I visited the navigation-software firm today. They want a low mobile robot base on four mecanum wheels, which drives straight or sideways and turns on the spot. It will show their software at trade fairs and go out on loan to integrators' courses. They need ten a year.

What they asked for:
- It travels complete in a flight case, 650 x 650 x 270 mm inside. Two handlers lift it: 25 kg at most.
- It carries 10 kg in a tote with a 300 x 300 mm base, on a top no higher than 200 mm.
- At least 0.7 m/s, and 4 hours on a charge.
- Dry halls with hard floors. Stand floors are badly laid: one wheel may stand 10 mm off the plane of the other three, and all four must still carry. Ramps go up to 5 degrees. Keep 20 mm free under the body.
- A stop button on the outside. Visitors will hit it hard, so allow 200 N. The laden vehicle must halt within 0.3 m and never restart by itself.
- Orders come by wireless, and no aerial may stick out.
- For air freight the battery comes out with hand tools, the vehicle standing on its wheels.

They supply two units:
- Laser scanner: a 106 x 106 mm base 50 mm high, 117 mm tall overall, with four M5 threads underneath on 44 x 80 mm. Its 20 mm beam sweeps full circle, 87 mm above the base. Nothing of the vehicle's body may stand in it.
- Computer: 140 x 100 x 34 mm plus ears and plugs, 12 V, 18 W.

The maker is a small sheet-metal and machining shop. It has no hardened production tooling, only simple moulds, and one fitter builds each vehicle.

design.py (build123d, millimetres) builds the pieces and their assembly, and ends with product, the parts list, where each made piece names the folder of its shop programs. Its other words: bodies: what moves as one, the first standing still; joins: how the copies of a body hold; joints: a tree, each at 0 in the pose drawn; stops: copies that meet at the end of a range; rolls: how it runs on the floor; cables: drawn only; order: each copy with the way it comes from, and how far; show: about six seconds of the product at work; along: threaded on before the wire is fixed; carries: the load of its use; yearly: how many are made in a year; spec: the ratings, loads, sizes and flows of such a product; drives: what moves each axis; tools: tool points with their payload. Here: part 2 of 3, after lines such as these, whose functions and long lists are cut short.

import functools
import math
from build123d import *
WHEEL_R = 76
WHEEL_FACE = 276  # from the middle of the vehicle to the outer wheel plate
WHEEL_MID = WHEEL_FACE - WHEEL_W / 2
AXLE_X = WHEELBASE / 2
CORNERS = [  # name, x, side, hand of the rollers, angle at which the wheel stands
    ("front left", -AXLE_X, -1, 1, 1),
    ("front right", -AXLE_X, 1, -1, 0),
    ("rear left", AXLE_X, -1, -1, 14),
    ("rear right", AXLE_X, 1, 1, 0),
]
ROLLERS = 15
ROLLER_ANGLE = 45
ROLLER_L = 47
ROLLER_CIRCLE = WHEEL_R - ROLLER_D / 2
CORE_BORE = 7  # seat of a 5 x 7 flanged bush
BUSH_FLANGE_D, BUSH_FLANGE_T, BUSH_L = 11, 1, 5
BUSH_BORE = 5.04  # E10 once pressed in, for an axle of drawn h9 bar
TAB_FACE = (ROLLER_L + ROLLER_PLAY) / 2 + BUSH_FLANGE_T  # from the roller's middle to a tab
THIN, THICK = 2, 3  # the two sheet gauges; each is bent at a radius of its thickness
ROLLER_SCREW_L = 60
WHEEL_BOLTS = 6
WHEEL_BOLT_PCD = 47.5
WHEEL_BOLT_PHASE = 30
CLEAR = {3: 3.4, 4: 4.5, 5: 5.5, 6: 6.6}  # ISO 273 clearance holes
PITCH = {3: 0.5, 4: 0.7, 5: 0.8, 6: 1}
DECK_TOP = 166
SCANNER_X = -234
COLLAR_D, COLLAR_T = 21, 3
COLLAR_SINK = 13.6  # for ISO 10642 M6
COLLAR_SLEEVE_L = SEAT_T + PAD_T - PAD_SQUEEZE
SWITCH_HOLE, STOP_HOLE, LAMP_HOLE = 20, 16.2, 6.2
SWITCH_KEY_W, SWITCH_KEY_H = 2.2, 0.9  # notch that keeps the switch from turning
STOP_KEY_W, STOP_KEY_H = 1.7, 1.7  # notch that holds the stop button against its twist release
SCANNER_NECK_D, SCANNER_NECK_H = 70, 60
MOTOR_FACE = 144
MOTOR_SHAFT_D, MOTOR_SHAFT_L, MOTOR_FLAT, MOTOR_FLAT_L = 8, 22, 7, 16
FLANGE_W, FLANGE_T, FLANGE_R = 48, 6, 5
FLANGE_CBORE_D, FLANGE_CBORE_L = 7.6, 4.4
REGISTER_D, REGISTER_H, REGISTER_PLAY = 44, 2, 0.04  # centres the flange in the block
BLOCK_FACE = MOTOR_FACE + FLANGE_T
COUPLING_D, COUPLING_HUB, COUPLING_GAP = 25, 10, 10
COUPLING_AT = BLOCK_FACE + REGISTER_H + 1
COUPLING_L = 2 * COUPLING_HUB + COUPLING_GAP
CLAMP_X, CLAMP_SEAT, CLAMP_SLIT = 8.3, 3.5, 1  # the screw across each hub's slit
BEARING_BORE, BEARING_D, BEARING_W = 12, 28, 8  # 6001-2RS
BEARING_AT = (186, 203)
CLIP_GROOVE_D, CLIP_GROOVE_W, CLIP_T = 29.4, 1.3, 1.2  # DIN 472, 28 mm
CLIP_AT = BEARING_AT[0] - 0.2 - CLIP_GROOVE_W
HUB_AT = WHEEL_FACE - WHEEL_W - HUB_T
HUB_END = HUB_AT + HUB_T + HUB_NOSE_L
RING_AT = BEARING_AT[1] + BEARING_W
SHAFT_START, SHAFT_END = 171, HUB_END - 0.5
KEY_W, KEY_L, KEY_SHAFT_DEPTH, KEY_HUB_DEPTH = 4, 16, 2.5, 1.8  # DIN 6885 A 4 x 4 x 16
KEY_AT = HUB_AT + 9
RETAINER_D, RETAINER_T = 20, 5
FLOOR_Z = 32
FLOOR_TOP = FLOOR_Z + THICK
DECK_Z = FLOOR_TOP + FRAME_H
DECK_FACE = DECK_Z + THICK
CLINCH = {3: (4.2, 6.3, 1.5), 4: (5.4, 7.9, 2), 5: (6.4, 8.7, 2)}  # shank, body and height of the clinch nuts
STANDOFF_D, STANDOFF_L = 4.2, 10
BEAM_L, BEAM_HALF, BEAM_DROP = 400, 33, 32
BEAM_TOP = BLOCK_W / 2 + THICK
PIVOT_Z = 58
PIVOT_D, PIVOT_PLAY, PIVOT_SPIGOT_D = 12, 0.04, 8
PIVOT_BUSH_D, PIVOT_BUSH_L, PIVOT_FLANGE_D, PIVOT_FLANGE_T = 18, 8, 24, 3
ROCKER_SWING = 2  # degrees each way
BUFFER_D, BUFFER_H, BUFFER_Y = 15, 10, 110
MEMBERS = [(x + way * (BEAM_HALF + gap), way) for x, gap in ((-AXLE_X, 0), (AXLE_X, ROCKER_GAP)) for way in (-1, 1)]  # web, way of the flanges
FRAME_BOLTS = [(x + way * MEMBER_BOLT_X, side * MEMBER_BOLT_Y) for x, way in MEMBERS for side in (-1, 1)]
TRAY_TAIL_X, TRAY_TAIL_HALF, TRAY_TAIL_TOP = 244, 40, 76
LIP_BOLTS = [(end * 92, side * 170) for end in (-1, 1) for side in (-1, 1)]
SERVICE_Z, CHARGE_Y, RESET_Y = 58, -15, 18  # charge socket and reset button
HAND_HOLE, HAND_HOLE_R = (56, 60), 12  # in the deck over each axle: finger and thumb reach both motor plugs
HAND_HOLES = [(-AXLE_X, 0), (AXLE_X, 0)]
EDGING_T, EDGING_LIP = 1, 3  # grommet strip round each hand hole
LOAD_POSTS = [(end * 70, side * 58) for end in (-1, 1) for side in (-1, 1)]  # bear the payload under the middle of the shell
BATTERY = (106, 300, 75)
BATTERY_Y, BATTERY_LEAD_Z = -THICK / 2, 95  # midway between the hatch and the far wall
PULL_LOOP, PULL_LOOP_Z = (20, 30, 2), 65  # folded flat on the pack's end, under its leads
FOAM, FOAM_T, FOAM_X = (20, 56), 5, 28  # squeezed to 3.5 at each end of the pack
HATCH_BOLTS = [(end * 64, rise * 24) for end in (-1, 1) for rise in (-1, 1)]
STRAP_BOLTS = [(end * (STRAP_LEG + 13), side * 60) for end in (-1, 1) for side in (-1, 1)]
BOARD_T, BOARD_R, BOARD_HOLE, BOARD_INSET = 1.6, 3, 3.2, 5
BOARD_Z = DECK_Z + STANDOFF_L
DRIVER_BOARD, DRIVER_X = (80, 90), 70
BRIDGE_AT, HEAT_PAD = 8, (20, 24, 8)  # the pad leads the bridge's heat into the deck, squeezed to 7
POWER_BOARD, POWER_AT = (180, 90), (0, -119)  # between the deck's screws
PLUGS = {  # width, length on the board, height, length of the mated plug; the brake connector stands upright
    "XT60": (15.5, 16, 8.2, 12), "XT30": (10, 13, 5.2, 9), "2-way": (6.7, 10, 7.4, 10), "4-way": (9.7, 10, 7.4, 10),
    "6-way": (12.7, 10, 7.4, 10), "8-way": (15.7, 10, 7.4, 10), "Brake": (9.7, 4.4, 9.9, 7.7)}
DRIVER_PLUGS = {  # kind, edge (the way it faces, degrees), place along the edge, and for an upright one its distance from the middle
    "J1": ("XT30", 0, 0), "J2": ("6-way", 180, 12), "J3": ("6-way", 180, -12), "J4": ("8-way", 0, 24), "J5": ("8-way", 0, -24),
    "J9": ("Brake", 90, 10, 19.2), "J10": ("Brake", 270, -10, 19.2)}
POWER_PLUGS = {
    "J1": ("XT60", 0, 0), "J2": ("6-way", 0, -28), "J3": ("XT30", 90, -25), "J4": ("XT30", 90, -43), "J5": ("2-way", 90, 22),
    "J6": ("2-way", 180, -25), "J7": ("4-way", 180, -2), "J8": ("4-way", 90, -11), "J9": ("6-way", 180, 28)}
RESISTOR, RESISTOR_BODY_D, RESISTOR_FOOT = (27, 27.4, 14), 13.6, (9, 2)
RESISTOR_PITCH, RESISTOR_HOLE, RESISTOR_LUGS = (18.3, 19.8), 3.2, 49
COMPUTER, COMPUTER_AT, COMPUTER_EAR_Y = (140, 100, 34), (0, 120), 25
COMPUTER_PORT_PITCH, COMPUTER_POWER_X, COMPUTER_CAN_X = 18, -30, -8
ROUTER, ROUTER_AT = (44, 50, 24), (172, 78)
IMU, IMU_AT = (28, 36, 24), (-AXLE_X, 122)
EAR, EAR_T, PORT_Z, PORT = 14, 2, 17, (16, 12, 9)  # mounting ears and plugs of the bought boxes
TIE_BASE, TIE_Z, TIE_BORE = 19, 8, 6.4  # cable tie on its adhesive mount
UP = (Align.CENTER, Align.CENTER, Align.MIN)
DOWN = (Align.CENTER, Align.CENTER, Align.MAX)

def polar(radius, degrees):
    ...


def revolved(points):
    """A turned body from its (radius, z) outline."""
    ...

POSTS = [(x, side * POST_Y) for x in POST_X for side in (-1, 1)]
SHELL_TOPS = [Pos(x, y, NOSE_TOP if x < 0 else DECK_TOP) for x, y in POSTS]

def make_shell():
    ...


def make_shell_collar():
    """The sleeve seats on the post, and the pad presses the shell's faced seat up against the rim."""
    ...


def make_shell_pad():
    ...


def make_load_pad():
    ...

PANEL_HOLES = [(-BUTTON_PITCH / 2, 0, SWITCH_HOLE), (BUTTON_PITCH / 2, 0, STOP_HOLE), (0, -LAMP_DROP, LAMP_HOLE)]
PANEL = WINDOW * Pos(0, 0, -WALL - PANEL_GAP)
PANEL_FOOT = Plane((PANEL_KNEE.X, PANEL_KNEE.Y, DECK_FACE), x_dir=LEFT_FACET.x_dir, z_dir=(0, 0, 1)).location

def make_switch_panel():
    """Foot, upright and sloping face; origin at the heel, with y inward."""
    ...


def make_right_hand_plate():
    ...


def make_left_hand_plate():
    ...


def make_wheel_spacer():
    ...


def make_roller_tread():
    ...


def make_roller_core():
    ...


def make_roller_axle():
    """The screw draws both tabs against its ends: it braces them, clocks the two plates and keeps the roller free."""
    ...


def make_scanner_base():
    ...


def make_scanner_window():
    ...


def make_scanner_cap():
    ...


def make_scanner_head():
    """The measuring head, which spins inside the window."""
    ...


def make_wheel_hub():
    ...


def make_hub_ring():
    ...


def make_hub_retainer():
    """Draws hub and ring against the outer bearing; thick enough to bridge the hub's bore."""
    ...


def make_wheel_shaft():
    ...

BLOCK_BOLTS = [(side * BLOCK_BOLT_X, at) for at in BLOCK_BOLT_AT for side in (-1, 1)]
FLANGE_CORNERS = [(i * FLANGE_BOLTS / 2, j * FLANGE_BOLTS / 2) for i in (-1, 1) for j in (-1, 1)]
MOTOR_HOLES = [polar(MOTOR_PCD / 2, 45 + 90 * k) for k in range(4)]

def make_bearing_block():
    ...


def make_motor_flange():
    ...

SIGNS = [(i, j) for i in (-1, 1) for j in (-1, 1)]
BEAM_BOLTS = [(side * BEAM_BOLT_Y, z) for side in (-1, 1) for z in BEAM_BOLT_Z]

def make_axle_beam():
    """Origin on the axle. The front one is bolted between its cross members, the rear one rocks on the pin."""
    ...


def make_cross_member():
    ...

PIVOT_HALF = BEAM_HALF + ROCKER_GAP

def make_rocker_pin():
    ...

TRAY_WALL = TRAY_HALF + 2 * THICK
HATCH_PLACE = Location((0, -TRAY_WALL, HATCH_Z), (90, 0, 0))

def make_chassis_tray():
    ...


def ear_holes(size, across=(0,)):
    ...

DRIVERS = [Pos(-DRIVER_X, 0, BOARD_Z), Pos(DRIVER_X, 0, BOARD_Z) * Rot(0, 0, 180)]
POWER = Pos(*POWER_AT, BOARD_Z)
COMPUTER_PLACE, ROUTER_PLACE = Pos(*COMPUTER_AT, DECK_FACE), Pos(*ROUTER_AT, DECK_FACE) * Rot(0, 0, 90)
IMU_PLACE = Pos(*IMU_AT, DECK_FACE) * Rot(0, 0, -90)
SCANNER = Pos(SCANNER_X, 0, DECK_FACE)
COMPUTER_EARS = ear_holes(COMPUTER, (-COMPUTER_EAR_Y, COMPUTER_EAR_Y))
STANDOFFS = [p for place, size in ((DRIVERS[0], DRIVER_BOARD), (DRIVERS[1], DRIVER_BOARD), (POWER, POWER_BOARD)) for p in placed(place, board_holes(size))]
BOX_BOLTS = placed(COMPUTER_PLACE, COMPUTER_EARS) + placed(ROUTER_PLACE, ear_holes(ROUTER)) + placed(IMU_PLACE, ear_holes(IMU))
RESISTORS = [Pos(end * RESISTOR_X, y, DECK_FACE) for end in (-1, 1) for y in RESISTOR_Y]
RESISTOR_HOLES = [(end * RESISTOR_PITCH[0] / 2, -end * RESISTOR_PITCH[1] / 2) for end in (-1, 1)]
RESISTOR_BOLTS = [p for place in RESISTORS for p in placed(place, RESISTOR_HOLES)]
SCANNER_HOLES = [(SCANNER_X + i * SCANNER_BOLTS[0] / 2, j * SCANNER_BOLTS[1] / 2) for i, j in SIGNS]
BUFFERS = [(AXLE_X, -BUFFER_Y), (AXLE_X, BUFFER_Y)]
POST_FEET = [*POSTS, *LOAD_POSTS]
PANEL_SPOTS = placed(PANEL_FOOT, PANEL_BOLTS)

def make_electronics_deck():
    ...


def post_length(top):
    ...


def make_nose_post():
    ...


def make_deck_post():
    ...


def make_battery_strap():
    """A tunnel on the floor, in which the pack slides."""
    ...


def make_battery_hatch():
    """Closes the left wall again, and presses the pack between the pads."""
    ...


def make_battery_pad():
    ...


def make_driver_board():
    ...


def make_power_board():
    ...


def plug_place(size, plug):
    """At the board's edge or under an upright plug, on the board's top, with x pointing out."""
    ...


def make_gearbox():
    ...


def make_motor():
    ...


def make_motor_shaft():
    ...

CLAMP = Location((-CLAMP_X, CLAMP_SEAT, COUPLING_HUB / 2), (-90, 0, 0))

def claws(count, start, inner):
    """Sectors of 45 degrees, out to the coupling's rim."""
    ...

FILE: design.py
def make_coupling_hub():
    """A clamp hub with a D bore; the slit lies opposite the flat."""
    with BuildPart() as hub:
        with BuildSketch():
            Circle(MOTOR_SHAFT_D / 2)
            split(bisect_by=Plane.YZ.offset(MOTOR_FLAT - MOTOR_SHAFT_D / 2), keep=Keep.BOTTOM)
            Rectangle(COUPLING_D, CLAMP_SLIT, align=(Align.MAX, Align.CENTER))
        bore = extrude(amount=COUPLING_HUB, mode=Mode.PRIVATE)
        Cylinder(COUPLING_D / 2, COUPLING_HUB, align=UP)
        add(bore, mode=Mode.SUBTRACT)
        with Locations(CLAMP):
            Cylinder(3.8, COUPLING_D, align=UP, mode=Mode.SUBTRACT)
            Cylinder(2.1, CLAMP_SEAT, align=DOWN, mode=Mode.SUBTRACT)
            Hole(2)
        extrude(Pos(0, 0, COUPLING_HUB) * claws(2, 90, 6.6), amount=COUPLING_GAP - 1, dir=(0, 0, 1))
    return hub.part


def make_coupling_spider():
    with BuildPart() as spider:
        extrude(claws(4, 45, 6), amount=COUPLING_GAP, dir=(0, 0, 1))
        Cylinder(6.5, COUPLING_GAP, align=UP)
        Hole(4.3)
    return spider.part


def tube(bore, outside, length, edge=0.0):
    with BuildPart() as ring:
        Cylinder(outside / 2, length, align=UP)
        if edge:
            chamfer(ring.edges().filter_by(GeomType.CIRCLE), edge)
        Hole(bore / 2)
    return ring.part


def flanged_bush(bore, outside, length, flange, t):
    """The flange seats on z = 0."""
    return revolved([(bore / 2, t), (bore / 2, t - length), (outside / 2 - 0.3, t - length), (outside / 2, t - length + 0.5), (outside / 2, 0), (flange / 2, 0), (flange / 2, t)])


def make_circlip():
    outer, width, lug, gap = CLIP_GROOVE_D / 2, 2.9, 4.8, 5.4
    with BuildPart() as clip:
        with BuildSketch():
            Circle(outer)
            with Locations((0, -0.2 * width)):
                Circle(outer - 0.8 * width, mode=Mode.SUBTRACT)
            with Locations((0, -outer)):
                Rectangle(gap + 8, 2 * lug + 1)
            Circle(outer, mode=Mode.INTERSECT)
            Rectangle(gap, 2 * outer, align=(Align.CENTER, Align.MAX), mode=Mode.SUBTRACT)
            with Locations((-gap / 2 - 2, 3.2 - outer), (gap / 2 + 2, 3.2 - outer)):
                Circle(1, mode=Mode.SUBTRACT)
        extrude(amount=CLIP_T)
    return clip.part


def make_key():
    with BuildPart() as key:
        with BuildSketch():
            SlotOverall(KEY_L, KEY_W)
        extrude(amount=KEY_W)
        ends = key.edges().group_by(Axis.Z)
        chamfer(ends[0] + ends[-1], 0.2)
    return key.part


def make_buffer_stud():
    return revolved([(0, -1.5), (BUFFER_D / 2 - 1, -1.5), (BUFFER_D / 2 - 1, 0), (2, 0), (2, 9.6), (1.6, 10), (0, 10)])


def make_buffer():
    return revolved([(0, -BUFFER_H), (5.6, -BUFFER_H), (6.4, 0.8 - BUFFER_H), (BUFFER_D / 2, 0), (BUFFER_D / 2 - 1, 0), (BUFFER_D / 2 - 1, -1.5), (0, -1.5)])


def hand_hole(grow):
    with BuildSketch() as hole:
        RectangleRounded(*[size + 2 * grow for size in HAND_HOLE], HAND_HOLE_R + grow)
    return hole.sketch


def make_grommet_strip():
    """A channel laid round the hand hole; the sheet's middle lies on z = 0."""
    with BuildPart() as strip:
        extrude(hand_hole(EDGING_LIP) - hand_hole(-EDGING_T), amount=THICK / 2 + EDGING_T, both=True)
        extrude(hand_hole(2 * EDGING_LIP) - hand_hole(0), amount=THICK / 2, both=True, mode=Mode.SUBTRACT)
    return strip.part


def make_cable_tie():
    """The cables run along x."""
    with BuildPart() as tie:
        with BuildSketch():
            RectangleRounded(TIE_BASE, TIE_BASE, 1.5)
        extrude(amount=1.5)
        Box(9, 9, TIE_Z - TIE_BORE / 2 - 0.2, align=UP)
        with BuildSketch(Plane.YZ):
            with Locations((0, TIE_Z)):
                Circle(TIE_BORE / 2 + 1)
                Circle(TIE_BORE / 2, mode=Mode.SUBTRACT)
        extrude(amount=1.25, both=True)
    return tie.part


def make_battery():
    with BuildPart() as pack:
        Box(*BATTERY, align=UP)
        fillet(pack.edges(), 4)
        with BuildSketch(Plane.XZ.offset(BATTERY[1] / 2)):  # outlet of the leads
            with Locations((0, BATTERY_LEAD_Z - FLOOR_TOP)):
                SlotOverall(18, 10)
        extrude(amount=5)
        with BuildSketch(Plane.XZ.offset(BATTERY[1] / 2)):
            with Locations((0, PULL_LOOP_Z - FLOOR_TOP)):
                Rectangle(*PULL_LOOP[:2])
        extrude(amount=PULL_LOOP[2])
    return pack.part


def make_heat_pad():
    with BuildPart() as pad:
        Box(*HEAT_PAD, align=UP)
    return pad.part


def eared_box(size, ears, ports, fins=0):
    """A bought box with its mounting ears; ports: (the way it faces, place along that face) of each mated plug."""
    with BuildPart() as box:
        Box(*size, align=UP)
        fillet(box.edges().filter_by(Axis.Z), 3)
        if fins:
            with Locations((0, 0, size[2])):
                with GridLocations(0, (size[1] - 10) / fins, 1, fins):
                    Box(size[0], 4, 6, align=DOWN, mode=Mode.SUBTRACT)
        with BuildSketch():
            RectangleRounded(size[0] + 2 * EAR, size[1] - 10, 3)
            with Locations(*ears):
                Circle(CLEAR[4] / 2, mode=Mode.SUBTRACT)
        extrude(amount=EAR_T)
        with Locations(*[port_place(size, port) for port in ports]):
            Box(*PORT, align=(Align.MAX, Align.CENTER, Align.CENTER))
    return box.part


def port_place(size, port):
    """The back of a plug, with x pointing out."""
    face, along = port
    return Rot(0, 0, face) * Pos(size[face % 180 == 90] / 2 + PORT[0], along, PORT_Z)


COMPUTER_PORTS = {"supply": (270, COMPUTER_POWER_X), "CAN": (270, COMPUTER_CAN_X), "scanner": (180, COMPUTER_PORT_PITCH / 2), "IMU": (180, -COMPUTER_PORT_PITCH / 2),
                  "router LAN": (0, -COMPUTER_PORT_PITCH / 2), "router supply": (0, COMPUTER_PORT_PITCH / 2)}
ROUTER_PORTS = {"LAN": (90, COMPUTER_PORT_PITCH / 2), "supply": (90, -COMPUTER_PORT_PITCH / 2)}
IMU_PORT = (90, 0)


def make_computer():
    return eared_box(COMPUTER, COMPUTER_EARS, COMPUTER_PORTS.values(), fins=12)


def make_router():
    return eared_box(ROUTER, ear_holes(ROUTER), ROUTER_PORTS.values())


def make_imu():
    return eared_box(IMU, ear_holes(IMU), [IMU_PORT])


def board_plug(kind):
    """A keyed board socket with its plug pushed home."""
    width, seat, height, plug = PLUGS[kind]
    with BuildPart() as pair:
        Box(seat, width, height, align=(Align.MAX, Align.CENTER, Align.MIN))
        with Locations((0, 0, height / 2)):
            Box(plug, width - 1, height - 0.6, align=(Align.MIN, Align.CENTER, Align.CENTER))
        if kind.endswith("way"):  # latch
            with Locations((0, 0, height - 0.3)):
                Box(12, 3, 2.4, align=UP)
    return pair.part


def make_brake_plug():
    """An upright socket with its plug pushed home; the latch faces +x."""
    width, depth, height, plug = PLUGS["Brake"]
    with BuildPart() as pair:
        Box(depth, width, height, align=UP)
        Box(depth - 0.4, width - 2.8, height + plug, align=UP)
        with Locations((0, 0, height - 4)):
            Box(depth / 2 + 2, 3, plug + 3, align=(Align.MIN, Align.CENTER, Align.MIN))
    return pair.part


def make_brake_resistor():
    """Wire-wound in a finned housing, with two feet and a solder lug at each end."""
    (length, width, height), r = RESISTOR, RESISTOR_BODY_D / 2
    with BuildPart() as resistor:
        with BuildSketch(Plane.YZ):
            Rectangle(2 * r, height / 2, align=(Align.CENTER, Align.MIN))
            with Locations((0, height - r)):
                Circle(r)
                with PolarLocations(r, 5, 30, 150):
                    Rectangle(3, 1.4, mode=Mode.SUBTRACT)
        extrude(amount=length / 2, both=True)
        with BuildSketch():
            with Locations(*[(x, math.copysign(width / 4, y)) for x, y in RESISTOR_HOLES]):
                RectangleRounded(RESISTOR_FOOT[0], width / 2, 1.5)
            with Locations(*RESISTOR_HOLES):
                Circle(RESISTOR_HOLE / 2, mode=Mode.SUBTRACT)
        extrude(amount=RESISTOR_FOOT[1])
        with Locations(Location((0, 0, height / 2), (0, 90, 0))):
            Cylinder(4, length + 2)
            Cylinder(1, RESISTOR_LUGS)
    return resistor.part


# Round rocker switch for a 20 mm hole; its panel lies on z = 0
SWITCH_BEZEL, SWITCH_DEPTH, SWITCH_BALL, SWITCH_TIP, SWITCH_TAB_L = 23, 14, 16.6, 10, 8
SWITCH_TABS = [(0, -3.5), (0, 3.5)]


def make_switch_body():
    r = SWITCH_HOLE / 2 - 0.15
    with BuildPart() as body:
        Cylinder(SWITCH_BEZEL / 2, 2, align=UP)
        fillet(body.edges().group_by(Axis.Z)[-1], 1)
        Cylinder(r, SWITCH_DEPTH, align=DOWN)
        Box(SWITCH_KEY_W - 0.4, r + SWITCH_KEY_H - 0.1, THICK + 1, align=(Align.CENTER, Align.MIN, Align.MAX))  # key
        with BuildSketch(Plane.XZ):  # sprung wings that snap behind the panel
            Polygon((r - 1, -THICK), (r - 1, 1 - SWITCH_DEPTH), (r - 0.2, 1 - SWITCH_DEPTH), (r + 0.7, -THICK - 0.9), (r + 0.15, -THICK), align=None)
            mirror(about=Plane.YZ)
        extrude(amount=2.5, both=True)
        Sphere(SWITCH_BALL / 2 + 0.2, mode=Mode.SUBTRACT)
        with Locations(*[(x, y, -SWITCH_DEPTH) for x, y in SWITCH_TABS]):
            Box(4.8, 0.8, SWITCH_TAB_L, align=DOWN)
    return body.part


def make_switch_rocker():
    r = SWITCH_BALL / 2
    with BuildPart() as rocker:
        with Locations(Rot(SWITCH_TIP, 0, 0)):
            Sphere(r)
            with Locations((0, 0, -r / 2)):
                Box(2 * r, 2 * r, r, align=DOWN, mode=Mode.SUBTRACT)
            for side, align in ((1, Align.MIN), (-1, Align.MAX)):
                with Locations(Location((0, 0, 1.8), (side * SWITCH_TIP, 0, 0))):
                    Box(3 * r, 3 * r, 2 * r, align=(Align.CENTER, align, Align.MIN), mode=Mode.SUBTRACT)
    return rocker.part


# Emergency stop for a 16 mm hole
STOP_HEAD_D, STOP_HEAD_H, STOP_RISE, STOP_TRAVEL = 24, 9, 19, 4
STOP_COLLAR_D, STOP_COLLAR_H, STOP_BARREL_L, STOP_DEPTH, STOP_TAB_L = 20, 5, 9.5, 24, 6
STOP_TABS = [(4.4 * i, 3 * j) for i, j in SIGNS]  # two contacts, one above the other


def make_stop_body():
    with BuildPart() as body:
        Cylinder(STOP_COLLAR_D / 2, STOP_COLLAR_H, align=UP)
        fillet(body.edges().group_by(Axis.Z)[-1], 1.2)
        Cylinder(8, STOP_BARREL_L, align=DOWN)
        Box(STOP_KEY_W - 0.2, STOP_HOLE / 2 + STOP_KEY_H - 0.3, THICK - 0.5, align=(Align.CENTER, Align.MAX, Align.MAX))  # key
        Cylinder(7, STOP_DEPTH, align=DOWN)  # contact block
        with Locations((0, 0, STOP_COLLAR_H)):
            Hole(6.7, STOP_TRAVEL + 3)
        with Locations(*[(x, y, -STOP_DEPTH) for x, y in STOP_TABS]):
            Box(0.5, 2.8, STOP_TAB_L, align=DOWN)
    return body.part


def make_stop_head():
    with BuildPart() as head:
        with Locations((0, 0, STOP_RISE)):
            Cylinder(STOP_HEAD_D / 2, STOP_HEAD_H, align=DOWN)
        fillet(head.edges().group_by(Axis.Z)[-1], 3)
        fillet(head.edges().group_by(Axis.Z)[0], 1)
        with Locations((0, 0, STOP_COLLAR_H - 3)):
            Cylinder(6.6, STOP_RISE - STOP_COLLAR_H, align=UP)
        with BuildSketch(Plane.XY.offset(STOP_RISE)):  # the arcs show the way to twist
            for start in (0, 120, 240):
                SlotArc(CenterArc((0, 0), 7.5, start, 85), 1.2)
        extrude(amount=-0.5, mode=Mode.SUBTRACT)
    return head.part


def make_stop_nut():
    with BuildPart() as nut:
        Cylinder(STOP_COLLAR_D / 2, 4, align=UP)
        with PolarLocations(STOP_COLLAR_D / 2, 12):
            Hole(1)
        Hole(8)
    return nut.part


# Indicator lamp for a 6 mm hole
LAMP_BARREL_L, LAMP_PIN_L = 12, 5
LAMP_PINS = [(-1.3, 0), (1.3, 0)]


def make_lamp_body():
    with BuildPart() as body:
        add(revolved([(0, -LAMP_BARREL_L), (3, -LAMP_BARREL_L), (3, 0), (4, 0), (4, 1), (3.5, 1.5), (0, 1.5)]))
        add(make_lamp_lens(), mode=Mode.SUBTRACT)
        with Locations(*[(x, y, -LAMP_BARREL_L) for x, y in LAMP_PINS]):
            Cylinder(0.5, LAMP_PIN_L, align=DOWN)
    return body.part


def make_lamp_lens():
    with BuildPart() as lens:
        add(revolved([(0, 0.3), (3.1, 0.3), (3.1, 0.9), (2.7, 0.9), (2.7, 5), (0, 5)]))  # the bezel is rolled over its rim
        fillet(lens.edges().group_by(Axis.Z)[-1], 2.4)
    return lens.part


# GX16 charge socket; the panel's back lies on z = 0
CHARGE_FRONT, CHARGE_BACK, CHARGE_CUP = 11.5, 7.5, 4.5
CHARGE_PINS = [(-3.8, 0), (3.8, 0), (0, 3.8)]  # plus, minus, and the pin that the charger's plug bridges to minus


def make_charge_socket():
    with BuildPart() as socket:
        add(revolved([(0, -CHARGE_BACK), (8, -CHARGE_BACK), (8, -2.5), (9.5, -2.5), (9.5, 0), (8, 0), (8, CHARGE_FRONT), (6.6, CHARGE_FRONT), (6.6, 1), (0, 1)]))
        with Locations(*[(x, y, -CHARGE_BACK - CHARGE_CUP) for x, y in CHARGE_PINS]):
            Cylinder(1, CHARGE_BACK + CHARGE_CUP + CHARGE_FRONT - 2, align=UP)
    return socket.part


# Reset button for a 12 mm hole; the panel's front lies on z = 0
RESET_D, RESET_THREAD_L, RESET_DEPTH, RESET_TAB_L = 12, 12, 18, 5
RESET_HEAD_D, RESET_HEAD_H, RESET_CAP_D, RESET_CAP_H, RESET_RAISE, RESET_TRAVEL = 14, 1.5, 9, 2.8, 0.3, 1.5
RESET_TABS = [(-2.5, 0), (2.5, 0)]
RESET_NUT, RESET_NUT_H, RESET_PANEL = 14, 3, 2  # the nut lies where it would behind a panel of that thickness


def make_reset_body():
    with BuildPart() as body:
        Cylinder(RESET_HEAD_D / 2, RESET_HEAD_H, align=UP)
        chamfer(body.edges().sort_by(Axis.Z)[-1], 0.8)
        Cylinder(RESET_D / 2, RESET_THREAD_L, align=DOWN)
        Cylinder(RESET_D / 2 - 1, RESET_DEPTH, align=DOWN)  # contact block
        with Locations((0, 0, RESET_HEAD_H + RESET_RAISE)):
            Cylinder(RESET_CAP_D / 2 + 0.1, RESET_CAP_H + RESET_TRAVEL, align=DOWN, mode=Mode.SUBTRACT)
        with Locations(*[(x, y, -RESET_DEPTH) for x, y in RESET_TABS]):
            Box(0.5, 2.2, RESET_TAB_L, align=DOWN)
        with Locations(*[Location((x, y, 2 - RESET_DEPTH - RESET_TAB_L), (0, 90, 0)) for x, y in RESET_TABS]):
            Cylinder(0.6, 1, mode=Mode.SUBTRACT)
    return body.part


def make_reset_cap():
    with BuildPart() as cap:
        with Locations((0, 0, RESET_HEAD_H + RESET_RAISE)):
            Cylinder(RESET_CAP_D / 2, RESET_CAP_H, align=DOWN)
        fillet(cap.edges().sort_by(Axis.Z)[-1], 0.25)
    return cap.part


def make_reset_nut():
    with BuildPart() as nut:
        with BuildSketch(Plane.XY.offset(-RESET_PANEL)):
            RegularPolygon(RESET_NUT / 2, 6, major_radius=False)
            Circle(RESET_D / 2 + 0.04, mode=Mode.SUBTRACT)
        extrude(amount=-RESET_NUT_H)
    return nut.part


# ================================================================ Fasteners

def hexagon(across, height):
    with BuildPart() as prism:
        with BuildSketch():
            RegularPolygon(across / 2, 6, major_radius=False)
        extrude(amount=height)
    return prism.part


def screw(d, length, head, key, depth):
    """head: its outline from the shank's top to the axis."""
    tip = 0.12 * d
    with BuildPart() as bolt:
        add(revolved([(0, -length), (d / 2 - tip, -length), (d / 2, tip - length), *head]))
        with Locations((0, 0, head[-1][1] - depth)):
            add(hexagon(key, depth), mode=Mode.SUBTRACT)
    return bolt.part


def cap_screw(d, length):
    """ISO 4762"""
    head, key = {3: (5.5, 2.5), 4: (7, 3), 5: (8.5, 4), 6: (10, 5)}[d]
    return screw(d, length, [(d / 2, 0), (head / 2, 0), (head / 2, 0.9 * d), (0.45 * head, d), (0, d)], key, 0.55 * d)


def button_screw(d, length):
    """ISO 7380"""
    head, height, key = {3: (5.7, 1.65, 2), 4: (7.6, 2.2, 2.5), 5: (9.5, 2.75, 3), 6: (10.5, 3.3, 4)}[d]
    with BuildPart() as bolt:
        add(screw(d, length, [(d / 2, 0), (head / 2, 0), (head / 2, 0.15 * height), (0, 0.15 * height)], key, 0.01))
        with BuildSketch(Plane.XZ):
            with BuildLine():
                crown = ThreePointArc((head / 2, 0.15 * height), (0.39 * head, 0.68 * height), (0.62 * key, height))
                Polyline(crown @ 1, (0, height), (0, 0), (head / 2, 0), crown @ 0)
            make_face()
        revolve(axis=Axis.Z)
        with Locations((0, 0, 0.4 * height)):
            add(hexagon(key, height), mode=Mode.SUBTRACT)
    return bolt.part


def make_shell_screw():
    """ISO 10642 M6 x 25"""
    return screw(6, 25, [(3, -3.72), (6.72, 0), (0, 0)], 4, 2.5)


def make_wheel_bolt():
    """ISO 4017 M5 x 65"""
    with BuildPart() as bolt:
        Cylinder(2.5, 65, align=DOWN)
        chamfer(bolt.edges().group_by(Axis.Z)[0], 0.6)
        add(hexagon(8, 3.5))
    return bolt.part


def lock_nut(d):
    """ISO 10511"""
    across, body, height = {3: (5.5, 2.4, 4), 4: (7, 3.2, 5), 5: (8, 4.7, 6.2)}[d]
    with BuildPart() as nut:
        add(hexagon(across, body))
        add(revolved([(0, body), (0.47 * across, body), (0.4 * across, height), (0, height)]))
        Hole(d / 2)
    return nut.part


def plain_nut(d, across, height):
    with BuildPart() as nut:
        add(hexagon(across, height))
        Hole(d / 2)
    return nut.part


def clinch_nut(d):
    shank, body, height = CLINCH[d]
    return revolved([(d / 2, -0.9), (shank / 2, -0.9), (shank / 2, 0), (body / 2, 0), (body / 2, height), (d / 2, height)])


# ================================================================ Places

FLIP = Rot(180, 0, 0)
ENDS = (Pos(), FLIP)
TO_X = {1: Rot(0, 90, 0), -1: Rot(0, -90, 0)}  # turns z to +x or -x
AXLES = [Plane((x, 0, WHEEL_R), x_dir=(-side, 0, 0), z_dir=(0, side, 0)).location for _, x, side, _, _ in CORNERS]
SPINS = [axle * Rot(0, 0, 90 + corner[4]) for axle, corner in zip(AXLES, CORNERS)]
WHEELS = [spin * Pos(0, 0, WHEEL_MID) for spin in SPINS]
ROLLER_PLACES = [wheel * Rot(0, 0, k * 360 / ROLLERS) * Pos(ROLLER_CIRCLE, 0, 0) * Rot(-corner[3] * ROLLER_ANGLE, 0, 0)
                 for wheel, corner in zip(WHEELS, CORNERS) for k in range(ROLLERS)]
WHEEL_BOLT_SPOTS = [polar(WHEEL_BOLT_PCD / 2, WHEEL_BOLT_PHASE + k * 360 / WHEEL_BOLTS) for k in range(WHEEL_BOLTS)]
MOTORS = [axle * Pos(0, 0, MOTOR_FACE) for axle in AXLES]
COUPLING_HUBS = [place for spin in SPINS for place in (spin * Pos(0, 0, COUPLING_AT) * Rot(0, 0, 90), spin * Pos(0, 0, COUPLING_AT + COUPLING_L) * FLIP)]
PIVOT = Pos(AXLE_X, 0, PIVOT_Z)
SWITCH, STOP, LAMP = (PANEL * Pos(x, y) for x, y, _ in PANEL_HOLES)
SWITCH = SWITCH * Rot(0, 0, 180)
CHARGE = Pos(TRAY_TAIL_X - THICK, CHARGE_Y, SERVICE_Z) * TO_X[1] * Rot(0, 0, 90)
RESET = Pos(TRAY_TAIL_X, RESET_Y, SERVICE_Z) * TO_X[1] * Rot(0, 0, 90)
HATCH_SPOTS = [HATCH_PLACE * Pos(*bolt) for bolt in HATCH_BOLTS]
FOAM_PLACES = [wall * Pos(end * FOAM_X, 0) for wall in (HATCH_PLACE * FLIP, HATCH_PLACE * Pos(0, 0, THICK - 2 * TRAY_WALL)) for end in (-1, 1)]
TIES = {  # the stop button's leads have a tie of their own
    "switch": Pos(-172, -118, DECK_FACE), "stop": Pos(-172, -141, DECK_FACE), "tail": Pos(170, -140, DECK_FACE), "floor": Pos(215, -33, FLOOR_TOP) * Rot(0, 0, 90)}
ROLLER_SCREWS = [place * FLIP * Pos(0, 0, TAB_FACE + THIN) for place in ROLLER_PLACES]  # heads toward the shell
FRONT_BOLTS = [Pos(-AXLE_X, y, WHEEL_R + z) * TO_X[way] for way in (-1, 1) for y, z in BEAM_BOLTS]
BOARDS = [("Driver board-1", DRIVERS[0], DRIVER_BOARD, DRIVER_PLUGS), ("Driver board-2", DRIVERS[1], DRIVER_BOARD, DRIVER_PLUGS), ("Power board-1", POWER, POWER_BOARD, POWER_PLUGS)]
SOCKETS = {kind: [(name, place * plug_place(size, plug)) for name, place, size, plugs in BOARDS for plug in plugs.values() if plug[0] == kind] for kind in PLUGS}


def copies(part, places):
    return [place * part for place in places]


def at_height(spots, z, turn=Pos()):
    return [Pos(x, y, z) * turn for x, y in spots]


def along(frames, *steps):
    return [frame * step for frame in frames for step in steps]


if __name__ == "__main__":
    assembly = Compound(children=[
        Pos() * make_chassis_tray(),  # Chassis tray-1
        *copies(make_cross_member(), [Pos(x, 0, FLOOR_TOP) * Rot(0, 0, 90 - 90 * way) for x, way in MEMBERS]),  # Cross member
        *copies(make_axle_beam(), [Pos(-AXLE_X, 0, WHEEL_R), Pos(AXLE_X, 0, WHEEL_R)]),  # Axle beam
        Pos(0, 0, DECK_Z) * make_electronics_deck(),  # Electronics deck-1
        *copies(clinch_nut(5), at_height(FRAME_BOLTS, FLOOR_TOP + THIN) + at_height(FRAME_BOLTS, DECK_Z - THIN, FLIP) + at_height(LIP_BOLTS, DECK_Z - THICK, FLIP)
                + at_height(STRAP_BOLTS, FLOOR_TOP + THIN) + along(FRONT_BOLTS, Pos(0, 0, BEAM_HALF - THICK) * FLIP) + along(HATCH_SPOTS, Pos(0, 0, -THICK) * FLIP)
                + at_height(PANEL_SPOTS, DECK_FACE + THICK)),  # Clinch nut M5
        *copies(button_screw(5, 10), at_height(FRAME_BOLTS, FLOOR_Z, FLIP) + at_height(FRAME_BOLTS + LIP_BOLTS, DECK_FACE) + at_height(STRAP_BOLTS, FLOOR_Z, FLIP)
                + along(FRONT_BOLTS, Pos(0, 0, BEAM_HALF + THIN)) + at_height(SCANNER_HOLES, DECK_Z, FLIP) + along(HATCH_SPOTS, Pos(0, 0, THICK))
                + at_height(PANEL_SPOTS, DECK_Z, FLIP)),  # Frame screw, thread lock
        PIVOT * TO_X[1] * make_rocker_pin(),  # Rocker pin-1
        *copies(flanged_bush(PIVOT_D, PIVOT_BUSH_D, PIVOT_BUSH_L, PIVOT_FLANGE_D, PIVOT_FLANGE_T), [PIVOT * TO_X[way] * Pos(0, 0, BEAM_HALF) for way in (-1, 1)]),  # Rocker bush
        *copies(tube(5.3, 15, 1), [PIVOT * TO_X[way] * Pos(0, 0, PIVOT_HALF + THIN) for way in (-1, 1)]),  # Rocker washer
        *copies(cap_screw(5, 12), [PIVOT * TO_X[way] * Pos(0, 0, PIVOT_HALF + THIN + 1) for way in (-1, 1)]),  # Rocker screw, thread lock
        *copies(make_buffer(), at_height(BUFFERS, DECK_Z)),  # Rocker buffer
        *copies(make_buffer_stud(), at_height(BUFFERS, DECK_Z)),  # Buffer stud
        *copies(lock_nut(4), at_height(BUFFERS, DECK_FACE)),  # Buffer nut
        *copies(make_grommet_strip(), at_height(HAND_HOLES, DECK_Z + THICK / 2)),  # Grommet strip
        *copies(make_cable_tie(), TIES.values()),  # Cable tie

        *copies(make_gearbox(), MOTORS),  # Gearbox
        *copies(make_motor(), MOTORS),  # Motor with encoder
        *copies(make_motor_shaft(), along(SPINS, Pos(0, 0, MOTOR_FACE) * Rot(0, 0, 90))),  # Gearbox shaft
        *copies(make_motor_flange(), MOTORS),  # Motor flange

        *copies(cap_screw(4, 10), along(MOTORS, *at_height(MOTOR_HOLES, FLANGE_T + REGISTER_H - FLANGE_CBORE_L))),  # Motor screw, thread lock
        *copies(cap_screw(4, 14), along(MOTORS, *at_height(FLANGE_CORNERS, 0, FLIP))),  # Flange screw, thread lock
        *copies(make_coupling_hub(), COUPLING_HUBS),  # Coupling hub
        *copies(make_coupling_spider(), along(SPINS, Pos(0, 0, COUPLING_AT + COUPLING_HUB))),  # Coupling spider
        *copies(cap_screw(4, 10), along(COUPLING_HUBS, CLAMP)),  # Clamp screw, thread lock
        *copies(make_bearing_block(), along(AXLES, Pos(0, 0, BLOCK_FACE))),  # Bearing block
        *copies(cap_screw(5, 12), along(AXLES, *[Location((x, BEAM_TOP, at), (-90, 0, 0)) for x, at in BLOCK_BOLTS])),  # Block screw, thread lock
        *copies(tube(17.7, BEARING_D, BEARING_W, 0.3), along(AXLES, *[Pos(0, 0, at) for at in BEARING_AT])),  # Bearing outer ring
        *copies(tube(BEARING_BORE, 17.1, BEARING_W), along(SPINS, *[Pos(0, 0, at) for at in BEARING_AT])),  # Bearing inner ring
        *copies(make_circlip(), along(AXLES, Pos(0, 0, CLIP_AT + CLIP_GROOVE_W - CLIP_T))),  # Bore circlip
        *copies(make_wheel_shaft(), along(SPINS, Pos(0, 0, SHAFT_START))),  # Wheel shaft
        *copies(make_hub_ring(), along(SPINS, Pos(0, 0, RING_AT))),  # Hub ring
        *copies(make_key(), along(SPINS, Pos(BEARING_BORE / 2 - KEY_SHAFT_DEPTH, 0, KEY_AT) * TO_X[1])),  # Parallel key
        *copies(make_wheel_hub(), along(SPINS, Pos(0, 0, HUB_AT))),  # Wheel hub
        *copies(make_hub_retainer(), along(SPINS, Pos(0, 0, HUB_END))),  # Hub retainer
        *copies(cap_screw(4, 14), along(SPINS, Pos(0, 0, HUB_END + RETAINER_T))),  # Hub screw, thread lock

        *copies(make_right_hand_plate(), along([w for w, corner in zip(WHEELS, CORNERS) if corner[3] > 0], *ENDS)),  # Right hand wheel plate
        *copies(make_left_hand_plate(), along([w for w, corner in zip(WHEELS, CORNERS) if corner[3] < 0], *ENDS)),  # Left hand wheel plate
        *copies(make_wheel_spacer(), WHEELS),  # Wheel spacer
        *copies(make_wheel_bolt(), along(SPINS, *at_height(WHEEL_BOLT_SPOTS, HUB_AT, FLIP))),  # Wheel bolt
        *copies(lock_nut(5), along(SPINS, *at_height(WHEEL_BOLT_SPOTS, WHEEL_FACE))),  # Wheel nut
        *copies(make_roller_tread(), ROLLER_PLACES),  # Roller tread
        *copies(make_roller_core(), ROLLER_PLACES),  # Roller core
        *copies(flanged_bush(BUSH_BORE, CORE_BORE, BUSH_L, BUSH_FLANGE_D, BUSH_FLANGE_T), along(ROLLER_PLACES, *along(ENDS, Pos(0, 0, ROLLER_L / 2)))),  # Roller bush
        *copies(make_roller_axle(), ROLLER_PLACES),  # Roller axle
        *copies(cap_screw(3, ROLLER_SCREW_L), ROLLER_SCREWS),  # Roller screw
        *copies(lock_nut(3), along(ROLLER_PLACES, Pos(0, 0, TAB_FACE + THIN))),  # Roller nut

        Pos(0, BATTERY_Y, FLOOR_TOP) * make_battery(),  # Battery-1
        *copies(make_battery_pad(), FOAM_PLACES),  # Battery pad
        Pos(0, 0, FLOOR_TOP) * make_battery_strap(),  # Battery strap-1
        HATCH_PLACE * make_battery_hatch(),  # Battery hatch-1
        *copies(tube(3, STANDOFF_D, STANDOFF_L), at_height(STANDOFFS, DECK_Z)),  # Standoff
        *copies(make_heat_pad(), along(DRIVERS, Pos(BRIDGE_AT, 0, DECK_FACE - BOARD_Z))),  # Thermal pad
        *copies(make_driver_board(), DRIVERS),  # Driver board
        POWER * make_power_board(),  # Power board-1
        *copies(button_screw(3, 8), at_height(STANDOFFS, BOARD_Z + BOARD_T)),  # Board screw, nylon patch
        *copies(board_plug("XT60"), [place for _, place in SOCKETS["XT60"]]),  # XT60 connector
        *copies(board_plug("XT30"), [place for _, place in SOCKETS["XT30"]]),  # XT30 connector
        *copies(board_plug("2-way"), [place for _, place in SOCKETS["2-way"]]),  # 2-way connector
        *copies(board_plug("4-way"), [place for _, place in SOCKETS["4-way"]]),  # 4-way connector
        *copies(board_plug("6-way"), [place for _, place in SOCKETS["6-way"]]),  # 6-way connector
        *copies(board_plug("8-way"), [place for _, place in SOCKETS["8-way"]]),  # 8-way connector
        *copies(make_brake_plug(), [place for _, place in SOCKETS["Brake"]]),  # Brake connector
        *copies(make_brake_resistor(), RESISTORS),  # Brake resistor
        *copies(clinch_nut(3), at_height(RESISTOR_BOLTS, DECK_Z, FLIP)),  # Clinch nut M3
        *copies(button_screw(3, 8), at_height(RESISTOR_BOLTS, DECK_FACE + RESISTOR_FOOT[1])),  # Resistor screw, thread lock
        COMPUTER_PLACE * make_computer(),  # Computer-1
        ROUTER_PLACE * make_router(),  # Wireless router-1
        IMU_PLACE * make_imu(),  # Inertial sensor-1
        *copies(clinch_nut(4), at_height(BOX_BOLTS, DECK_Z, FLIP)),  # Clinch nut M4
        *copies(button_screw(4, 8), at_height(BOX_BOLTS, DECK_FACE + EAR_T)),  # Box screw, nylon patch
        SCANNER * make_scanner_base(),  # Laser scanner base-1
        SCANNER * make_scanner_head(),  # Laser scanner head-1
        SCANNER * make_scanner_window(),  # Laser scanner window-1
        SCANNER * make_scanner_cap(),  # Laser scanner cap-1
        CHARGE * make_charge_socket(),  # Charge socket-1
        CHARGE * Pos(0, 0, THICK) * plain_nut(16, 18, 2),  # Charge socket nut-1
        RESET * make_reset_body(),  # Reset button body-1
        RESET * make_reset_cap(),  # Reset button cap-1
        RESET * Pos(0, 0, RESET_PANEL - THICK) * make_reset_nut(),  # Reset button nut-1

        *copies(make_nose_post(), at_height(POSTS[:2], DECK_FACE)),  # Nose post
        *copies(make_deck_post(), at_height(POST_FEET[2:], DECK_FACE)),  # Deck post
        *copies(button_screw(6, 12), at_height(POST_FEET, DECK_Z, FLIP)),  # Post screw, thread lock
        *copies(make_shell_pad(), along(SHELL_TOPS, Pos(0, 0, -COLLAR_SLEEVE_L))),  # Shell pad
        *copies(make_load_pad(), at_height(LOAD_POSTS, DECK_FACE + post_length(DECK_TOP))),  # Load pad
        Pos() * make_shell(),  # Shell-1
        *copies(make_shell_collar(), SHELL_TOPS),  # Shell collar
        *copies(make_shell_screw(), along(SHELL_TOPS, Pos(0, 0, COLLAR_T - COLLAR_SINK / 2 + 6.72))),  # Shell screw, nylon patch
        PANEL_FOOT * make_switch_panel(),  # Switch panel-1
        SWITCH * make_switch_body(),  # Power switch body-1
        SWITCH * make_switch_rocker(),  # Power switch rocker-1
        STOP * make_stop_body(),  # Emergency stop body-1
        STOP * make_stop_head(),  # Emergency stop head-1
        STOP * Pos(0, 0, -THICK) * FLIP * make_stop_nut(),  # Emergency stop nut-1
        LAMP * make_lamp_body(),  # Lamp body-1
        LAMP * make_lamp_lens(),  # Lamp lens-1
        LAMP * Pos(0, 0, -THICK) * FLIP * plain_nut(6, 8, 2),  # Lamp nut-1
    ])


# ================================================================ Product

def spot(place, *point):
    return [round(v, 4) for v in (place * Pos(*(point or (0, 0, 0)))).position]


def way_of(place, *direction):
    return [round(b - a, 5) for a, b in zip((place * Pos()).position, (place * Pos(*direction)).position)]


def numbered(name, first, count=1):
    return [f"{name}-{first + k + 1}" for k in range(count)]


def share(name, k, each=1):
    """The copies of the k-th wheel, roller or member."""
    return numbered(name, k * each, each)


def made(name, material, finish, **more):
    return {name: {"folder": name.lower().replace(" ", "_"), "material": material, "finish": finish, **more}}


def bought(name, what, material=None, finish=None, grams=None, **more):
    return {name: {"bought": what, **({"material": material, "finish": finish, "grams": grams} if material else {}), **more}}


def thread(d, start, end, male=False, pitch=None):
    return {"male": male, "d": d, "pitch": pitch or PITCH[d], "from": list(start), "to": list(end)}


GEARMOTOR = "planetary gear motor 42 mm, 24 V, 110 rpm, 2.7 N m, encoder"
COUPLING = "jaw coupling 25 x 30, clamp hubs, D bores 8 and 8, 5 N m rated, 10 N m peak"
LIDAR = "2D laser scanner, 360 degrees, 10 to 30 V 10 W, Ethernet, with scan motor and encoder"
BUFFER = "rubber foot with stud 15 x 10, M4 x 10, 9 kg"
ROCKER_SWITCH = "round rocker switch, hole 20, on-off, 6 A 250 V"
STOP_BUTTON = "emergency stop button 16 mm, 24 mm head, keyed, twist release, 2 NC, direct opening"
RESET_BUTTON = "panel push button 12 mm, momentary, flush, 2 A"
PILOT_LAMP = "panel indicator lamp 6 mm, LED, 24 V DC, red"
CHARGE_SOCKET = "GX16 panel socket, 3 pins, 125 V, 7 A"
SHEET, BAR = "aluminium 5052-H32", "aluminium 6061-T6"

pieces = {
    **made("Shell", "ABS", "#f2f2f0 paint"),
    **made("Shell collar", "stainless steel 303", "stainless steel"),
    **made("Shell pad", "rubber EPDM", "black rubber"),
    **made("Load pad", "rubber EPDM", "black rubber"),
    **made("Nose post", BAR, "aluminium"),
    **made("Deck post", BAR, "aluminium"),
    **made("Switch panel", SHEET, "aluminium"),
    **made("Right hand wheel plate", SHEET, "aluminium"),
    **made("Left hand wheel plate", SHEET, "aluminium"),
    **made("Wheel spacer", "acetal (POM)", "white plastic"),
    **made("Roller tread", "rubber NBR", "black rubber"),
    **made("Roller core", BAR, "aluminium"),
    **made("Roller axle", "stainless steel 303", "stainless steel"),
    **made("Wheel hub", BAR, "aluminium"),
    **made("Hub ring", "stainless steel 303", "stainless steel"),
    **made("Hub retainer", "stainless steel 303", "stainless steel"),
    **made("Wheel shaft", "steel C45", "blackened steel"),
    **made("Bearing block", BAR, "aluminium"),
    **made("Motor flange", BAR, "aluminium"),
    **made("Axle beam", SHEET, "aluminium"),
    **made("Cross member", SHEET, "aluminium"),
    **made("Rocker pin", "stainless steel 303", "stainless steel"),
    **made("Chassis tray", SHEET, "aluminium"),
    **made("Electronics deck", SHEET, "aluminium"),
    **made("Battery strap", SHEET, "aluminium"),
    **made("Battery hatch", SHEET, "aluminium"),
    **made("Battery pad", "foam", "black foam"),
    **made("Driver board", "FR4", "green"),
    **made("Power board", "FR4", "green"),
    **bought("Gearbox", GEARMOTOR, "steel and zinc", "steel", 350, threads=[thread(4, (x, y, 0), (x, y, -8)) for x, y in MOTOR_HOLES]),
    **bought("Motor with encoder", GEARMOTOR, "zinc steel", "grey zinc steel", 352),
    **bought("Gearbox shaft", GEARMOTOR, "steel C45", "steel", 11.8),
    **bought("Coupling hub", COUPLING, "aluminium", "aluminium", 13,
             threads=[thread(4, spot(CLAMP, 0, 0, -CLAMP_SEAT - CLAMP_SLIT / 2), spot(CLAMP, 0, 0, -COUPLING_D / 2))]),
    **bought("Coupling spider", COUPLING, "TPU", "red plastic", 3),
    **bought("Bearing outer ring", "BEARING 6001"),
    **bought("Bearing inner ring", "BEARING 6001"),
    **bought("Bore circlip", "bore circlip DIN 472 28 x 1.2, groove 29.4 x 1.3", "spring steel", "blackened spring steel", 1.8, flexible=True),
    **bought("Parallel key", "parallel key DIN6885 A 4 x 4 x 16, steel C45", "steel C45", "bright steel", 1.9),
    **bought("Roller bush", "flanged plain bush 5 x 7 x 5, flange 11, plastic", "filled pa6 with solid lubricant", "dark grey plastic", 0.2),
    **bought("Rocker bush", "flanged sintered bush 12 x 18 x 8, flange 24 x 3", "sintered bronze SINT-A50, oil-soaked", "bronze, brass-coloured", 11.5),
    **bought("Rocker buffer", BUFFER, "rubber", "black rubber", 1.5),
    **bought("Buffer stud", BUFFER, "zinc steel", "zinc steel", 2.4, threads=[thread(4, (0, 0, 0), (0, 0, 10), male=True)]),
    **bought("Grommet strip", "rubber grommet strip for a 3 mm panel, 210 long", "rubber", "black rubber", 3, flexible=True),  # it is bent into the hole
    **bought("Cable tie", "cable tie 2.5 mm with self-adhesive mount 19 x 19", "pa6", "black plastic", 1),
    **bought("Rocker washer", "large or penny washer ISO7093 M5, 15 x 1, zinc steel", "mild steel", "zinc steel", 1.2),
    **bought("Battery", "LiFePO4 battery pack 25.6 V 15 Ah, 25 A, with protection board, thermistor and pull loop", "ABS", "dark blue plastic", 3600),
    **bought("Thermal pad", "thermal gap pad 20 x 24 x 8, 6 W/mK, self-adhesive", "silicone", "grey rubber", 12),
    **bought("Computer", "fanless box computer 12 V 18 W, 2 Ethernet, CAN, USB", "aluminium", "dark grey paint", 900),
    **bought("Wireless router", "wireless router 5 V 2 W, Ethernet", "ABS", "grey plastic", 60),
    **bought("Inertial sensor", "inertial sensor, 6 axes, USB 5 V", "aluminium", "black paint", 45),
    **bought("Laser scanner base", LIDAR, "aluminium", "black paint", 560,
             threads=[thread(5, (x - SCANNER_X, y, 0), (x - SCANNER_X, y, 10)) for x, y in SCANNER_HOLES]),
    **bought("Laser scanner head", LIDAR, "PC", "black plastic", 150),
    **bought("Laser scanner window", LIDAR, "acrylic", "#4a0c16 plastic", 25),
    **bought("Laser scanner cap", LIDAR, "ABS", "black plastic", 65),
    **bought("Power switch body", ROCKER_SWITCH, "pa6", "black plastic", 4.1),
    **bought("Power switch rocker", ROCKER_SWITCH, "pc", "black plastic", 1.6),
    **bought("Emergency stop body", STOP_BUTTON, "pa6", "black plastic", 9, threads=[thread(16, (0, 0, -STOP_BARREL_L), (0, 0, -0.5), True, 1)]),
    **bought("Emergency stop head", STOP_BUTTON, "pa6", "#b8242c plastic", 5),
    **bought("Emergency stop nut", STOP_BUTTON, "pa6", "grey plastic", 1, threads=[thread(16, (0, 0, 0), (0, 0, 4), pitch=1)]),
    **bought("Lamp body", PILOT_LAMP, "brass, nickel-plated", "nickel", 2.5, threads=[thread(6, (0, 0, 0), (0, 0, -LAMP_BARREL_L), True, 0.5)]),
    **bought("Lamp lens", PILOT_LAMP, "pc", "#ff4020 plastic", 0.1),
    **bought("Lamp nut", PILOT_LAMP, "brass, nickel-plated", "nickel", 0.4, threads=[thread(6, (0, 0, 0), (0, 0, 2), pitch=0.5)]),
    **bought("Charge socket", CHARGE_SOCKET, "zinc alloy, nickel plated", "nickel", 12, threads=[thread(16, (0, 0, 0), (0, 0, CHARGE_FRONT), True, 1)]),
    **bought("Charge socket nut", CHARGE_SOCKET, "brass, nickel plated", "nickel", 1.4, threads=[thread(16, (0, 0, 0), (0, 0, 2), pitch=1)]),
    **bought("Reset button body", RESET_BUTTON, "stainless steel 304", "stainless steel", 5, threads=[thread(RESET_D, (0, 0, 0), (0, 0, -RESET_THREAD_L), True, 0.75)]),
    **bought("Reset button cap", RESET_BUTTON, "stainless steel 304", "stainless steel", 0.8),
    **bought("Reset button nut", RESET_BUTTON, "brass, nickel plated", "nickel", 1.1, threads=[thread(RESET_D, (0, 0, -RESET_PANEL), (0, 0, -RESET_PANEL - RESET_NUT_H), pitch=0.75)]),
    **bought("XT60 connector", "XT60PW board socket with plug, 30 A", "pa6", "yellow plastic", 7),
    **bought("XT30 connector", "XT30PW board socket with plug, 15 A", "pa6", "yellow plastic", 2.5),
    **bought("2-way connector", "Micro-Fit 3.0 header with plug, 2-way, 5 A a pin", "pa6", "black plastic", 1),
    **bought("4-way connector", "Micro-Fit 3.0 header with plug, 4-way, 5 A a pin", "pa6", "black plastic", 1.7),
    **bought("6-way connector", "Micro-Fit 3.0 header with plug, 6-way, 5 A a pin", "pa6", "black plastic", 2.4),
    **bought("8-way connector", "Micro-Fit 3.0 header with plug, 8-way, 5 A a pin", "pa6", "black plastic", 3.1),
    **bought("Brake connector", "Micro-Fit 3.0 upright header with plug, 2-way, one row, 7 A a pin", "pa6", "black plastic", 1),
    **bought("Brake resistor", "aluminium-housed wire-wound resistor 2.2 ohm, 25 W", "aluminium", "#c9a24a paint", 14),
    **{name: {"bought": what, "finish": "zinc steel"} for name, what in {
        "Wheel bolt": "ISO4017 M5x65", "Wheel nut": "ISO10511 M5", "Roller screw": f"ISO4762 M3x{ROLLER_SCREW_L}", "Roller nut": "ISO10511 M3",
        "Shell screw, nylon patch": "ISO10642 M6x25"}.items()},
    **{name: {"bought": what} for name, what in {
        "Clinch nut M5": "CLINCH M5", "Clinch nut M4": "CLINCH M4", "Clinch nut M3": "CLINCH M3", "Standoff": "STANDOFF M3x10", "Frame screw, thread lock": "ISO7380 M5x10",
        "Rocker screw, thread lock": "ISO4762 M5x12", "Block screw, thread lock": "ISO4762 M5x12", "Motor screw, thread lock": "ISO4762 M4x10",
        "Flange screw, thread lock": "ISO4762 M4x14", "Hub screw, thread lock": "ISO4762 M4x14", "Clamp screw, thread lock": "ISO4762 M4x10",
        "Buffer nut": "ISO10511 M4", "Board screw, nylon patch": "ISO7380 M3x8", "Box screw, nylon patch": "ISO7380 M4x8", "Post screw, thread lock": "ISO7380 M6x12",
        "Resistor screw, thread lock": "ISO7380 M3x8"}.items()},
}

bodies = {"frame": [], "rocker": ["Axle beam-2", "Rocker bush-1", "Rocker bush-2"], "scanner head": ["Laser scanner head-1"],
          "stop head": ["Emergency stop head-1"], "switch rocker": ["Power switch rocker-1"], "reset cap": ["Reset button cap-1"]}
joints = [  # the rocker has no drive or spring: the floor under the rear wheels sets it
    {"name": "rocker", "type": "hinge", "on": "frame", "moves": "rocker", "at": spot(PIVOT), "axis": [1, 0, 0], "range": [-ROCKER_SWING, ROCKER_SWING]},
    {"name": "scanner", "type": "hinge", "on": "frame", "moves": "scanner head", "at": spot(SCANNER, 0, 0, SCANNER_NECK_H), "axis": [0, 0, 1]},
    {"name": "emergency stop", "type": "slide", "on": "frame", "moves": "stop head", "at": spot(STOP, 0, 0, STOP_RISE), "axis": way_of(STOP, 0, 0, -1), "range": [0, STOP_TRAVEL],
     "holds_by": ["Emergency stop head-1", "Emergency stop body-1"]},
    {"name": "power switch", "type": "hinge", "on": "frame", "moves": "switch rocker", "at": spot(SWITCH), "axis": way_of(SWITCH, -1, 0, 0), "range": [0, 2 * SWITCH_TIP],
     "holds_by": ["Power switch rocker-1", "Power switch body-1"]},
    {"name": "reset", "type": "slide", "on": "frame", "moves": "reset cap", "at": spot(RESET, 0, 0, RESET_HEAD_H), "axis": way_of(RESET, 0, 0, -1), "range": [0, RESET_TRAVEL]},
]
drives = [{"joint": "scanner", "by": ["Laser scanner base-1", "Laser scanner head-1"], "rated": 0.01, "peak": 0.03, "speed": 7200}]
joins, order = [], []
UPWARD, DOWNWARD, FORWARD, REARWARD, LEFTWARD, RIGHTWARD = [0, 0, 1], [0, 0, -1], [-1, 0, 0], [1, 0, 0], [0, -1, 0], [0, 1, 0]


def put(names, way=None, travel=30):
    return {"put": [names] if isinstance(names, str) else names, **({"from": way, "travel": travel} if way else {})}


def group(name, *steps):
    order.append({"group": name, "steps": list(steps)})
    return "@" + name


def pressed(names, into):
    joins.extend([name, into, "press"] for name in names)
    return names


def back(way):
    return [-v for v in way]


# Wheels and their drives
drive_groups, wheel_groups = [], []
for k, (name, x, side, hand, _) in enumerate(CORNERS):
    out, inward = [0, side, 0], [0, -side, 0]
    one = lambda piece: f"{piece}-{k + 1}"
    plates = share("Right hand wheel plate" if hand > 0 else "Left hand wheel plate", [c[3] for c in CORNERS[:k]].count(hand), 2)
    outers, inners = share("Bearing outer ring", k, 2), share("Bearing inner ring", k, 2)
    hubs, clamp_screws = share("Coupling hub", k, 2), share("Clamp screw, thread lock", k, 2)
    wheel = f"{name} wheel"
    bodies["frame" if x < 0 else "rocker"] += [*map(one, ("Gearbox", "Motor with encoder", "Motor flange", "Bearing block", "Bore circlip")), *outers,
                                               *[c for piece in ("Motor screw, thread lock", "Flange screw, thread lock", "Block screw, thread lock") for c in share(piece, k, 4)]]
    bodies[wheel] = [*map(one, ("Gearbox shaft", "Coupling spider", "Wheel shaft", "Hub ring", "Parallel key", "Wheel hub", "Hub retainer", "Hub screw, thread lock", "Wheel spacer")),
                     *plates, *inners, *hubs, *clamp_screws, *share("Wheel bolt", k, WHEEL_BOLTS), *share("Wheel nut", k, WHEEL_BOLTS),
                     *[c for piece in ("Roller axle", "Roller screw", "Roller nut") for c in share(piece, k, ROLLERS)]]
    joints.append({"name": wheel, "type": "hinge", "on": "frame" if x < 0 else "rocker", "moves": wheel, "at": spot(WHEELS[k]), "axis": [0, -1, 0]})
    # The drivers limit the current to 4.5 A, which gives 4.3 N m.
    drives.append({"joint": wheel, "by": [one("Gearbox"), one("Gearbox shaft")], "rated": 2.7, "peak": 4.3, "speed": 600})
    pressed(inners, one("Wheel shaft"))  # the outer rings slide into their H7 seat, between shoulder and circlip
    joins += [[hubs[0], one("Gearbox shaft"), "clamp"], [hubs[1], one("Wheel shaft"), "clamp"]]
    roller_steps = []
    for j in range(k * ROLLERS, (k + 1) * ROLLERS):
        place, roller = ROLLER_PLACES[j], f"roller {j + 1}"
        axis, bushes = way_of(place, 0, 0, 1), share("Roller bush", j, 2)
        core, tread = f"Roller core-{j + 1}", f"Roller tread-{j + 1}"
        bodies[roller] = [core, tread, *pressed(bushes, core)]
        joins.append([tread, core, "overmould"])
        joints.append({"name": roller, "type": "hinge", "on": wheel, "moves": roller, "at": spot(place), "axis": axis})
        ready = group(roller, put(core), put(tread, axis, 50), put(bushes[0], axis, 8), put(bushes[1], back(axis), 8), put(f"Roller axle-{j + 1}", axis, 55))
        roller_steps += [put(ready, way_of(place, 1, 0, 0), 25), put(f"Roller screw-{j + 1}", back(axis), 65), put(f"Roller nut-{j + 1}", axis, 12)]
    # The wheel nuts come last, once the fifteen axles have clocked the two plates within the play of the bolt holes.
    wheel_groups.append(group(wheel, put(one("Wheel hub")), put(plates[1], out), put(one("Wheel spacer"), out), put(plates[0], out),
                              put(share("Wheel bolt", k, WHEEL_BOLTS), inward, 70), *roller_steps, put(share("Wheel nut", k, WHEEL_BOLTS), out, 10)))
    # The outer hub's screw stays slack until the motor is on the block, and is then tightened through its key hole.
    motor = group(f"{name} motor", put([*map(one, ("Gearbox", "Motor with encoder", "Gearbox shaft"))]), put(one("Motor flange"), out),
                  put(share("Motor screw, thread lock", k, 4), out), put([*hubs, one("Coupling spider")], out),
                  *[put(bolt, way_of(hub, 0, 1, 0), 20) for bolt, hub in zip(clamp_screws, COUPLING_HUBS[2 * k:])])
    spindle = group(f"{name} spindle", put(one("Wheel shaft")), put([outers[0], inners[0]], inward), put([outers[1], inners[1]], out, 40))
    drive_groups.append(group(f"{name} drive", put(one("Bearing block")), put(spindle, inward, 90), put(one("Bore circlip"), inward, 35), put(motor, inward, 35),
                              put(share("Flange screw, thread lock", k, 4), inward, 140)))

# Chassis
nuts_m5, frame_screws = numbered("Clinch nut M5", 0, 40), numbered("Frame screw, thread lock", 0, 44)
members = [group(f"cross member {k + 1}", put(f"Cross member-{k + 1}"), put(pressed(nuts_m5[2 * k:2 * k + 2], f"Cross member-{k + 1}"), UPWARD, 5),
                 put(pressed(nuts_m5[8 + 2 * k:10 + 2 * k], f"Cross member-{k + 1}"), DOWNWARD, 5)) for k in range(len(MEMBERS))]
front_axle = group("front axle", put("Axle beam-1"), put(pressed(nuts_m5[24:28], "Axle beam-1"), REARWARD, 5), put(pressed(nuts_m5[28:32], "Axle beam-1"), FORWARD, 5),
                   put(drive_groups[0], DOWNWARD, 70), put(drive_groups[1], DOWNWARD, 70), put(numbered("Block screw, thread lock", 0, 8), UPWARD),
                   put(members[0], FORWARD), put(members[1], REARWARD), put(frame_screws[24:28], FORWARD), put(frame_screws[28:32], REARWARD))
pressed(["Rocker bush-1", "Rocker bush-2"], "Axle beam-2")
rear_axle = group("rear axle", put("Axle beam-2"), put("Rocker bush-1", FORWARD), put("Rocker bush-2", REARWARD),
                  put(drive_groups[2], DOWNWARD, 70), put(drive_groups[3], DOWNWARD, 70), put(numbered("Block screw, thread lock", 8, 8), UPWARD),
                  put("Rocker pin-1", REARWARD, 80), put(members[2], FORWARD), put(members[3], REARWARD), put("Rocker washer-1", FORWARD), put("Rocker washer-2", REARWARD),
                  put("Rocker screw, thread lock-1", FORWARD), put("Rocker screw, thread lock-2", REARWARD))
strap = group("battery strap", put("Battery strap-1"), put(pressed(nuts_m5[20:24], "Battery strap-1"), UPWARD, 5))
hatch = group("battery hatch", put("Battery hatch-1"), put(share("Battery pad", 0, 2), RIGHTWARD))
joins += [[pad, holder, "glue"] for k, holder in enumerate(("Battery hatch-1", "Chassis tray-1")) for pad in share("Battery pad", k, 2)]

# Switch panel
outward = way_of(PANEL, 0, 0, 1)
panel = group("switch panel", put("Switch panel-1"), put(pressed(nuts_m5[36:], "Switch panel-1"), UPWARD, 5), put(["Power switch body-1", "Power switch rocker-1"], outward),
              put(["Lamp body-1", "Lamp lens-1"], outward), put("Lamp nut-1", back(outward), 18),
              put(["Emergency stop body-1", "Emergency stop head-1"], outward, 40), put("Emergency stop nut-1", back(outward), 29))
joins.append(["Power switch body-1", "Switch panel-1", "snap"])
